Our customers run short SK40 tool holders (ISO 7388-1), but many of their milling spindles expect the longer DIN 2080 shank.
We need a pull stud that makes up the difference, for spindles that pull by a ring groove and for those that use a draw bolt.

1. Volume: 5,000 a year, in batches of a few hundred. Works cost: at most €14 each.
2. Holder side: M16 x 2 right-hand thread, 17 H7 counterbore, flat end face 25 mm across, 7 mm coolant bore. The stud reaches 28 mm in. More than 50 Nm of tightening swells the taper.
3. Spindle side: the rear bore is 25.3 mm. The head must be 25 mm across and stand 25 mm above the holder's end face.
4. Gripper: its claws need a ring groove with a 21.1 mm floor and a pulling flank 15° off square, outer edge 13.6 mm from the holder's end face. The groove must be open down to 8 mm from that face.
5. Draw bolt: M16 x 2, reaching up to 18 mm into the head. Gripper machines put a coolant tube there instead, with its own seal for a plain 16.5 mm entry.
6. Pull: up to 13 kN, for 500,000 clampings, without cracks or worn claw marks.
7. Coolant: water-based, 35 bar, up to 50 °C, with no leak between stud and holder.
8. Speed: 7,000 rpm.
9. Fitting: by a 19 mm open torque spanner with jaws up to 6 mm thick.
10. Operators load holders by hand, often askew. The front edge of the head must not dent the spindle's taper.
11. The maker is a precision turning shop. Tooling made only for this product may cost €5,000 at most, and there is no labour for gluing or hand fitting.

The designer's answer:

**What pulls on what**

The neighbours fix most of the outline, so my freedom lies in the steel between them. I measure everything from the seating face, where the stud meets the holder.

The brief asks for 13 kN of pull. Spindle springs vary, so I size for 15 kN, and for 40 bar of coolant instead of 35. Tightening is the other load. At 50 Nm and a torque factor of 0.2, the preload is 50 / (0.2 x 0.016) = 15.6 kN. That is only 4% above my 15 kN, on an assumed factor, so it isn't shown that the flange stays seated while the tool is clamped.

**One piece of steel, not two**

A screw through a separate grooved sleeve would be easy to turn. But the groove floor is 21.1 mm and the root of the draw-bolt thread is 16.1 mm, which leaves 2.5 mm of wall. A sleeve and a screw would have to share it. One body keeps all of it, and saves a joint that could leak.

The body has a 25 mm head, the groove, a 6.5 mm flange, a ground pilot, a relief and the M16 thread. The pilot is 16.98 mm, within 17 f7, so it centres the stud with 0.02 to 0.05 mm of play in the H7 counterbore. The relief is 13.2 mm, just under the 13.43 mm thread root, so the threading tool runs clear. With the 7 mm coolant passage through it, this is the smallest loaded section of the shank: π/4 x (13.2² - 7²) = 98 mm². A pull of 15 kN gives 153 MPa. Even if preload and pull added up in full, which a seated joint prevents, 30.6 kN would give 311 MPa. I expect the core to yield above 600 MPa.

**Where the spanner goes**

The flange is the natural place for the flats, but they can't run down to the seating face. That face bears between about 20.2 and 24.4 mm diameter, and flats 18.9 mm apart would cut right through it and open a path for coolant. So I leave a round collar 2 mm high. Only 4.5 mm of flange remains above it, too little for a 6 mm jaw. I therefore make each flat a slot 8 mm wide that runs on into the groove floor, with 0.5 mm corner radii. Two opposite slots also balance each other at speed.

The price is a thin wall. Behind each flat, 1.4 mm of steel is left over the thread root and 1.3 mm over the thread's run-out. Taken right out to the thread's root, the groove section there is still about 132 mm², so 15 kN gives 114 MPa on average. Coolant at 4 MPa adds about 4 x 8.15 / 1.3 = 25 MPa of hoop stress.

I end the female thread in a smooth run-out groove of 16.3 mm, with 1.2 mm radii that blend into the drill's cone. So the threading tool runs out freely, and the thin wall has no sharp drill corner. A draw bolt can go in about 21 mm.

**Hard for the claws, tough everywhere else**

The straight part of the flank is 1.3 mm long, between a 0.4 mm edge radius and a 0.5 mm root. All round, that is 93 mm² of bearing. If the claws cover half of it, 15 kN presses with about 320 MPa, again and again, so the flank must be hard.

A through-hardened steel hard enough for this would be brittle at the thread roots. One tough enough for the threads would wear at the flank. I choose case-hardening steel 16MnCr5, and harden the outside of the head only, from 11 mm upward, to 56 to 60 HRC and 0.6 mm deep. The flats end at 10 mm. Were the thin wall carburised from both sides, 1.2 of its 1.3 mm would be case. So the bore, the flats and everything below them are masked.

**A soft edge in a tight bore**

A hard steel edge dents a taper even when it is rounded, so the front edge needs a soft cover. Between a 23 mm seat and the 25.3 mm bore there is room for a wall of about 1 mm. Glue is ruled out, so the ring snaps on: an inner lip drops into a groove 2 mm wide and 0.5 mm deep, hidden beside the shoulder.

To pass over the seat, the lip stretches from 21.5 to 23 mm, which is 7%. That is more than I would ask of nylon or acetal. Polyether TPU of 95 Shore A takes it easily and stands warm, water-based coolant better than the polyester grades.

The free ring is 0.5 mm smaller than its seat, so it grips. Warming by 30 K costs about 0.10 mm of that and 0.7% of swelling about 0.16 mm, so roughly half the grip remains before the TPU relaxes, which is still to be worked out. Fitted, the ring measures about 25.1 mm.

**Making 5,000 a year**

The cost limit settles how the threads are made. For batches of a few hundred I cut them with an insert, the male one in the same chucking as pilot and seating face. This needs no rolling dies and leaves the three true to each other for grinding.

The body is turned from 26 mm bar, head end first, then reversed in soft jaws. The two slots are milled, the masked body is carburised, quenched and tempered, and then it is cleared of masking paint, blackened and oiled. Last, the head band, flank, seating face and pilot are ground between 60° centres, one in the mouth of the bore and one in the tip. An undercut of 16.4 mm lets the wheel's corner run free between pilot and seating face. Grinding takes 0.1 mm a side, which leaves 0.5 mm of case.

The ring is injection moulded. Its lip is soft enough to strip off a plain core, so the mould opens in one direction and needs no slides. That keeps tooling cheap. There are no bought parts.

For assembly, the body is washed and cleared of chips. The ring goes on from the head end over a tapered sleeve, lip first, until it meets the shoulder. Threads, pilot and flank position are gauged, and the stud is oiled and packed. The user screws it into the holder.

**Check against the brief**

1. Volume and cost: not costed. Cut threads, four ground surfaces only, a simple mould and a snapped ring serve the €14, which quotes must show.
2. Holder: met. M16 x 2, 16.98 mm pilot, 28 mm reach, 7 mm passage.
3. Spindle: met for the steel head, which is 25 mm by 25 mm. The fitted ring clears the bore by only about 0.2 mm on diameter, so its fit is to be tested on the first mouldings. The lip has 0.2 mm of end play, so the ring can stand that far ahead of the steel. So the ringed head misses its 25 mm by 0.1 mm across and 0.2 mm in height: the ring must shrink by as much, or the buyer allow it.
4. Gripper: met, with a 21.1 mm floor and a 15° flank, edge at 13.6 mm. The flange's root radius ends 7.5 mm from the seating face.
5. Draw bolt: met, with about 21 mm of depth. Coolant tube: the entry is 16.5 mm, but plain over only 1.6 mm, so the tube's seal is to be tested and, if it needs more, the entry deepened.
6. Pull: met for static strength, by the average stress in each section above. The 500,000 clampings and the claw wear are to be tested. With the preload on, I estimate local peaks near 420 MPa at the corners of the flats and 470 MPa in the run-out groove, and 550 to 850 MPa in the undercut, mostly steady, from preload, so the steel may yield locally there. Before release, the stress swing there and in the male thread has to be worked out for fatigue; if it is too high, the undercut needs a larger radius.
7. Coolant: strength met; the leak test at the metal-to-metal seating face is still to be done.
8. Speed: the slots are symmetrical; balance and ring to be tested at 7,000 rpm.
9. Spanner: the fit is met, as each flat has 7 mm of straight height between its corner radii. The thin wall under 50 Nm is to be tested.
10. Dents: to be tested. The ring guards the edge when the holder goes in askew. It ends level with the steel, so it doesn't cushion a square blow. If that dents the taper, the ring must stand proud, for which the buyer has to be asked.
11. Tooling: not costed; the mould needs a price to hold against the €5,000. No gluing or hand fitting is needed.

Two weak spots remain. A torque factor of 0.24 instead of 0.2 brings the preload down to 13 kN, equal to the brief's pull and below my 15 kN, so the flange may then lift. Thread and face must be clean and the torque wrench used, and a lubricant must be prescribed and the preload measured with it before release. And the thin wall relies on the hardener's masking, which has to be ordered explicitly and checked on a sectioned sample.

design.py (build123d, millimetres) builds the pieces and their assembly, and ends with product, the parts list, where each made piece names the folder of its shop programs. Its other words: bodies: what moves as one, the first standing still; joins: how the copies of a body hold; order: each copy with the way it comes from, and how far; stands: false if it is held, hung or bolted down; mounted: what a wall, door or bench holds; part_of: the larger machine; yearly: how many are made in a year; spec: the ratings, loads, sizes and flows of such a product.

FILE: design.py
"""SK40 pull stud with ring (Ott) groove and M16 female thread.

Both pieces lie about z, with z = 0 at the seating face and the head toward +z.
An outline is a list of corners: (r, z, fillet radius).
"""
from math import radians, tan

from build123d import *


# Head: goes into the 25.3 rear bore of a spindle for DIN 2080 size 40 shanks
HEAD_D, HEAD_H = 25, 25
BAND_LEAD, LEAD_ANGLE = 0.7, 30
FLANK_Z, FLANK_ANGLE = 13.6, 15  # the spindle's gripper pulls here
FLANK_EDGE_R, FLANK_R = 0.4, 0.5  # the small root lets a close claw reach the flank
GROOVE_D, GROOVE_R = 21.1, 1
FLANGE_D, FLANGE_H, FLANGE_CHAMFER = 25, 6.5, 0.6
SEATING_CHAMFER = 0.3

# Flats for a 19 mm spanner, ISO 691
FLATS_AF, FLAT_W, FLAT_R, COLLAR_H = 18.9, 8, 0.5, 2

# Shank: goes into the stud seat of an ISO 7388-1 size 40 holder
SHANK_L = 28
PILOT_D, PILOT_L = 16.98, 5.5  # 17 f7, in the holder's 17 H7
UNDERCUT_D, UNDERCUT_W, UNDERCUT_R = 16.4, 1, 0.8  # wheel run-out, after DIN 509 form F
RECESS_H, RECESS_ANGLE = 0.1, 3  # its relief of the seating face, at the finishing insert's lead
RELIEF_D, RELIEF_END, RELIEF_R = 13.2, 11.5, 1.2
TIP_D, TIP_L, TIP_R = 12.6, 1.2, 1

# Both threads: M16 x 2 right-hand, ISO 965
THREAD_D, PITCH, THREAD_ANGLE, TURNS = 16, 2, 60, 9
MALE_PLAY, FEMALE_PLAY = 0.12, 0.1  # on the diameter: the middle of 6g and of 6H
MALE_D, MALE_START = THREAD_D - MALE_PLAY, -27.5
MALE_ROOT_D, MALE_ROOT_W = 13.55 - MALE_PLAY, PITCH / 6
CORE_D = THREAD_D - PITCH
FEMALE_ROOT_D, FEMALE_ROOT_W = THREAD_D + FEMALE_PLAY, PITCH / 8

# Bore: takes an M16 draw bolt, or a gripper's coolant tube, which brings its own seal for the entry
ENTRY_D, ENTRY_L = 16.5, 2.5
FEMALE_L, CORE_L, DRILL_ANGLE = 19, 21, 140
RUN_OUT_D, RUN_OUT_L, RUN_OUT_R = 16.3, 3, 1.2  # the thread ends in this smooth groove
PASSAGE_D = 7  # for coolant

# Grinding centres
MOUTH_D, CENTRE_ANGLE = 17.5, 60
CENTRE_D = 8.5  # in the tip

# Guard ring and its seat
SEAT_D, SEAT_CHAMFER = 23, 0.2
RING_D, RING_W, RING_NOSE_R = 25.1, 7, 0.8  # as fitted, just proud of the head band
LIP_H, LIP_W, LIP_R = 0.5, 2, 0.2  # the square groove for the ring's lip
LIP_LEAD, LIP_PLAY, LIP_ANGLE = 0.6, 0.2, 30  # the lip's lead-in, end play and holding face
RING_GRIP = 0.5  # the free ring is this much smaller than its seat
RING_DRAFT = 0.5

ROLL = 25

SHOULDER_Z = HEAD_H - RING_W
CORE_Z = HEAD_H - CORE_L
AXIS_Z = HEAD_D / 2


def rise(run, angle):
    return run * tan(radians(angle))


def seat_outline(stock=0):
    """End face to head band: the ring's seat and lip groove. Stock is left for grinding."""
    seat, floor = SEAT_D / 2, SEAT_D / 2 - LIP_H
    return [(seat - SEAT_CHAMFER, HEAD_H, 0),
            (seat, HEAD_H - SEAT_CHAMFER, 0),
            (seat, SHOULDER_Z + LIP_W, 0),
            (floor, SHOULDER_Z + LIP_W, LIP_R),
            (floor, SHOULDER_Z, LIP_R),
            (HEAD_D / 2 - rise(BAND_LEAD, LEAD_ANGLE), SHOULDER_Z, 0),
            (HEAD_D / 2 + stock, SHOULDER_Z - BAND_LEAD - rise(stock, 90 - LEAD_ANGLE), 0)]


def groove_outline(stock=0):
    """Pulling flank, ring groove and the flange's front."""
    floor, rim = GROOVE_D / 2, FLANGE_D / 2
    return [(HEAD_D / 2 + stock, FLANK_Z - stock + rise(stock, FLANK_ANGLE), FLANK_EDGE_R),
            (floor, FLANK_Z - stock - rise(HEAD_D / 2 - floor, FLANK_ANGLE), FLANK_R),
            (floor, FLANGE_H, GROOVE_R),
            (rim - FLANGE_CHAMFER, FLANGE_H, 0),
            (rim, FLANGE_H - FLANGE_CHAMFER, 0)]


def pilot_outline(stock=0):
    """Seating face, undercut and pilot."""
    rim, undercut, pilot = FLANGE_D / 2, UNDERCUT_D / 2, PILOT_D / 2 + stock
    return [(rim, SEATING_CHAMFER, 0),
            (rim - SEATING_CHAMFER - stock, -stock, 0),
            (undercut + rise(RECESS_H + stock, 90 - RECESS_ANGLE), -stock, 0),
            (undercut, RECESS_H, UNDERCUT_R),
            (undercut, -UNDERCUT_W, 0),
            (pilot, -UNDERCUT_W - (pilot - undercut), 0),
            (pilot, stock - PILOT_L, 0)]


def screw_outline():
    """Relief, thread blank and tip."""
    relief, major, tip = RELIEF_D / 2, MALE_D / 2, TIP_D / 2
    return [(relief, -PILOT_L - (PILOT_D / 2 - relief), RELIEF_R),
            (relief, -RELIEF_END, RELIEF_R),
            (major, -RELIEF_END - rise(major - relief, 90 - LEAD_ANGLE), 0),
            (major, TIP_L - SHANK_L + rise(major - tip, 90 - LEAD_ANGLE), 0),
            (tip, TIP_L - SHANK_L, 0),
            (tip, -SHANK_L, TIP_R),
            (CENTRE_D / 2, -SHANK_L, 0)]


def entry_outline():
    """Grinding centre and the plain mouth that guides the draw bolt into its thread."""
    mouth, entry, core = MOUTH_D / 2, ENTRY_D / 2, CORE_D / 2
    return [(mouth, HEAD_H, 0),
            (entry, HEAD_H - rise(mouth - entry, 90 - CENTRE_ANGLE / 2), 0),
            (entry, HEAD_H - ENTRY_L, 0),
            (core, HEAD_H - ENTRY_L - (entry - core), 0)]


def run_out_outline():
    """The groove at the female thread's end, blended into the core drill's cone."""
    core, floor = CORE_D / 2, RUN_OUT_D / 2
    return [(core, CORE_Z + RUN_OUT_L + rise(floor - core, THREAD_ANGLE / 2), 0),
            (floor, CORE_Z + RUN_OUT_L, RUN_OUT_R),
            (floor, CORE_Z + rise(floor - core, 90 - DRILL_ANGLE / 2), RUN_OUT_R),
            (0, CORE_Z - rise(core, 90 - DRILL_ANGLE / 2), 0)]


def half_section(corners):
    with BuildSketch(Plane.XZ) as section:
        with BuildLine():
            FilletPolyline(*[c[:2] for c in corners], radius=[c[2] for c in corners], close=True)
        make_face()
    return section.sketch


def thread_turn(root_d, root_w, open_d):
    """One turn of a thread's groove, rising from z = 0."""
    open_w = root_w + rise(abs(open_d - root_d), THREAD_ANGLE / 2)
    with BuildPart() as turn:
        with BuildSketch(Plane.XZ):
            Polygon((root_d / 2, -root_w / 2), (open_d / 2, -open_w / 2),
                    (open_d / 2, open_w / 2), (root_d / 2, root_w / 2), align=None)
        with BuildLine():
            Helix(PITCH, PITCH, root_d / 2)
        sweep(is_frenet=True)
    return turn.part


def make_stud_body():
    outside = seat_outline() + groove_outline() + pilot_outline() + screw_outline()
    with BuildPart() as body:
        revolve(half_section([(0, HEAD_H, 0), *outside, (0, -SHANK_L, 0)]), Axis.Z)
        # Draw-bolt bore
        revolve(half_section([(0, HEAD_H, 0), *entry_outline(), *run_out_outline()]), Axis.Z, mode=Mode.SUBTRACT)
        # Coolant passage
        with Locations(Plane((0, 0, -SHANK_L), z_dir=(0, 0, -1))):
            CounterSinkHole(PASSAGE_D / 2, CENTRE_D / 2, counter_sink_angle=CENTRE_ANGLE)
        # Spanner flats
        with BuildSketch(Plane.YZ):
            with Locations((0, COLLAR_H + FLAT_W / 2)), GridLocations(FLATS_AF + FLAT_W, 0, 2, 1):
                RectangleRounded(FLAT_W, FLAT_W, FLAT_R)
        extrude(amount=FLANGE_D / 2, both=True, mode=Mode.SUBTRACT)
        # Male thread, then female thread
        with Locations(*[(0, 0, MALE_START + k * PITCH) for k in range(TURNS)]):
            add(thread_turn(MALE_ROOT_D, MALE_ROOT_W, MALE_D + 0.2), mode=Mode.SUBTRACT)
        with Locations(*[(0, 0, HEAD_H - FEMALE_L + k * PITCH) for k in range(TURNS)]):
            add(thread_turn(FEMALE_ROOT_D, FEMALE_ROOT_W, CORE_D - 0.2), mode=Mode.SUBTRACT)
    return body.part


def make_guard_ring():
    """At its free size; on the stud it is stretched by RING_GRIP."""
    bore, rim = (SEAT_D - RING_GRIP) / 2, (RING_D - RING_GRIP) / 2
    lip_end = SHOULDER_Z + LIP_W - LIP_PLAY
    with BuildPart() as ring:
        revolve(half_section([
            (bore, HEAD_H, 0),
            (rim - rise(RING_W, RING_DRAFT), HEAD_H, RING_NOSE_R),
            (rim, SHOULDER_Z, 0),
            (bore - LIP_H + LIP_LEAD, SHOULDER_Z, 0),
            (bore - LIP_H, SHOULDER_Z + LIP_LEAD, 0),
            (bore - LIP_H, lip_end - rise(LIP_H, LIP_ANGLE), 0),
            (bore, lip_end, 0)]), Axis.Z)
    return ring.part


if __name__ == "__main__":
    lying = Pos(0, 0, AXIS_Z) * Rot(ROLL, 0, 0) * Rot(0, -90, 0)
    assembly = Compound(children=[
        lying * make_stud_body(),  # Stud body-1
        lying * make_guard_ring(),  # Guard ring-1
    ])

product = {
    "name": "SK40 pull stud with Ott groove",
    "yearly": 5000,
    "part_of": "SK40 tool holder",
    "stands": False,
    "mounted": ["Stud body-1"],
    "pieces": {
        # Head band, flank, seating face and pilot are ground bright after blackening
        "Stud body": {
            "folder": "stud_body", "material": "case-hardening steel 16MnCr5", "finish": "blackened steel",
            "threads": [
                {"male": True, "d": THREAD_D, "pitch": PITCH,
                 "from": [0, 0, -RELIEF_END], "to": [0, 0, TIP_L - SHANK_L]},
                {"male": False, "d": THREAD_D, "pitch": PITCH,
                 "from": [0, 0, HEAD_H - ENTRY_L], "to": [0, 0, HEAD_H - FEMALE_L]}]},
        # Polyether TPU of 95 Shore A, which bears warm coolant
        "Guard ring": {"folder": "guard_ring", "material": "TPU", "finish": "#a02e2e plastic"},
    },
    "bodies": {"stud": ["Stud body-1", "Guard ring-1"]},
    # The ring also grips by its stretch; drawn at its free size, it lies RING_GRIP / 2 in its seat
    "joins": [["Guard ring-1", "Stud body-1", "snap"]],
    "order": [{"put": ["Stud body-1"]},
              {"put": ["Guard ring-1"], "from": [-1, 0, 0], "travel": 2 * RING_W}],
    "spec": {
        "size": [HEAD_H + SHANK_L, HEAD_D, HEAD_D],
        "grams": 80,
        # Only seating face, pilot and male thread are those of the mushroom-head SK40 stud
        "mates": [["Stud body-1", "SK40 pull stud", [0, 0, AXIS_Z], [-1, 0, 0]],
                  ["Stud body-1", "M16"],
                  ["Stud body-1", "DIN 2080 size 40 ring groove"]],
        # The gripper pulls all round the flank, and the flats take 50 Nm of tightening
        "loads": [{"on": "Stud body-1", "newtons": 15000, "way": [-1, 0, 0], "at": [-FLANK_Z, 0, AXIS_Z]}],
        "flows": [{"of": "coolant", "bar": 40, "bore": PASSAGE_D,
                   "in": [1 - HEAD_H, 0, AXIS_Z], "out": [SHANK_L - 1, 0, AXIS_Z]}],
    },
}
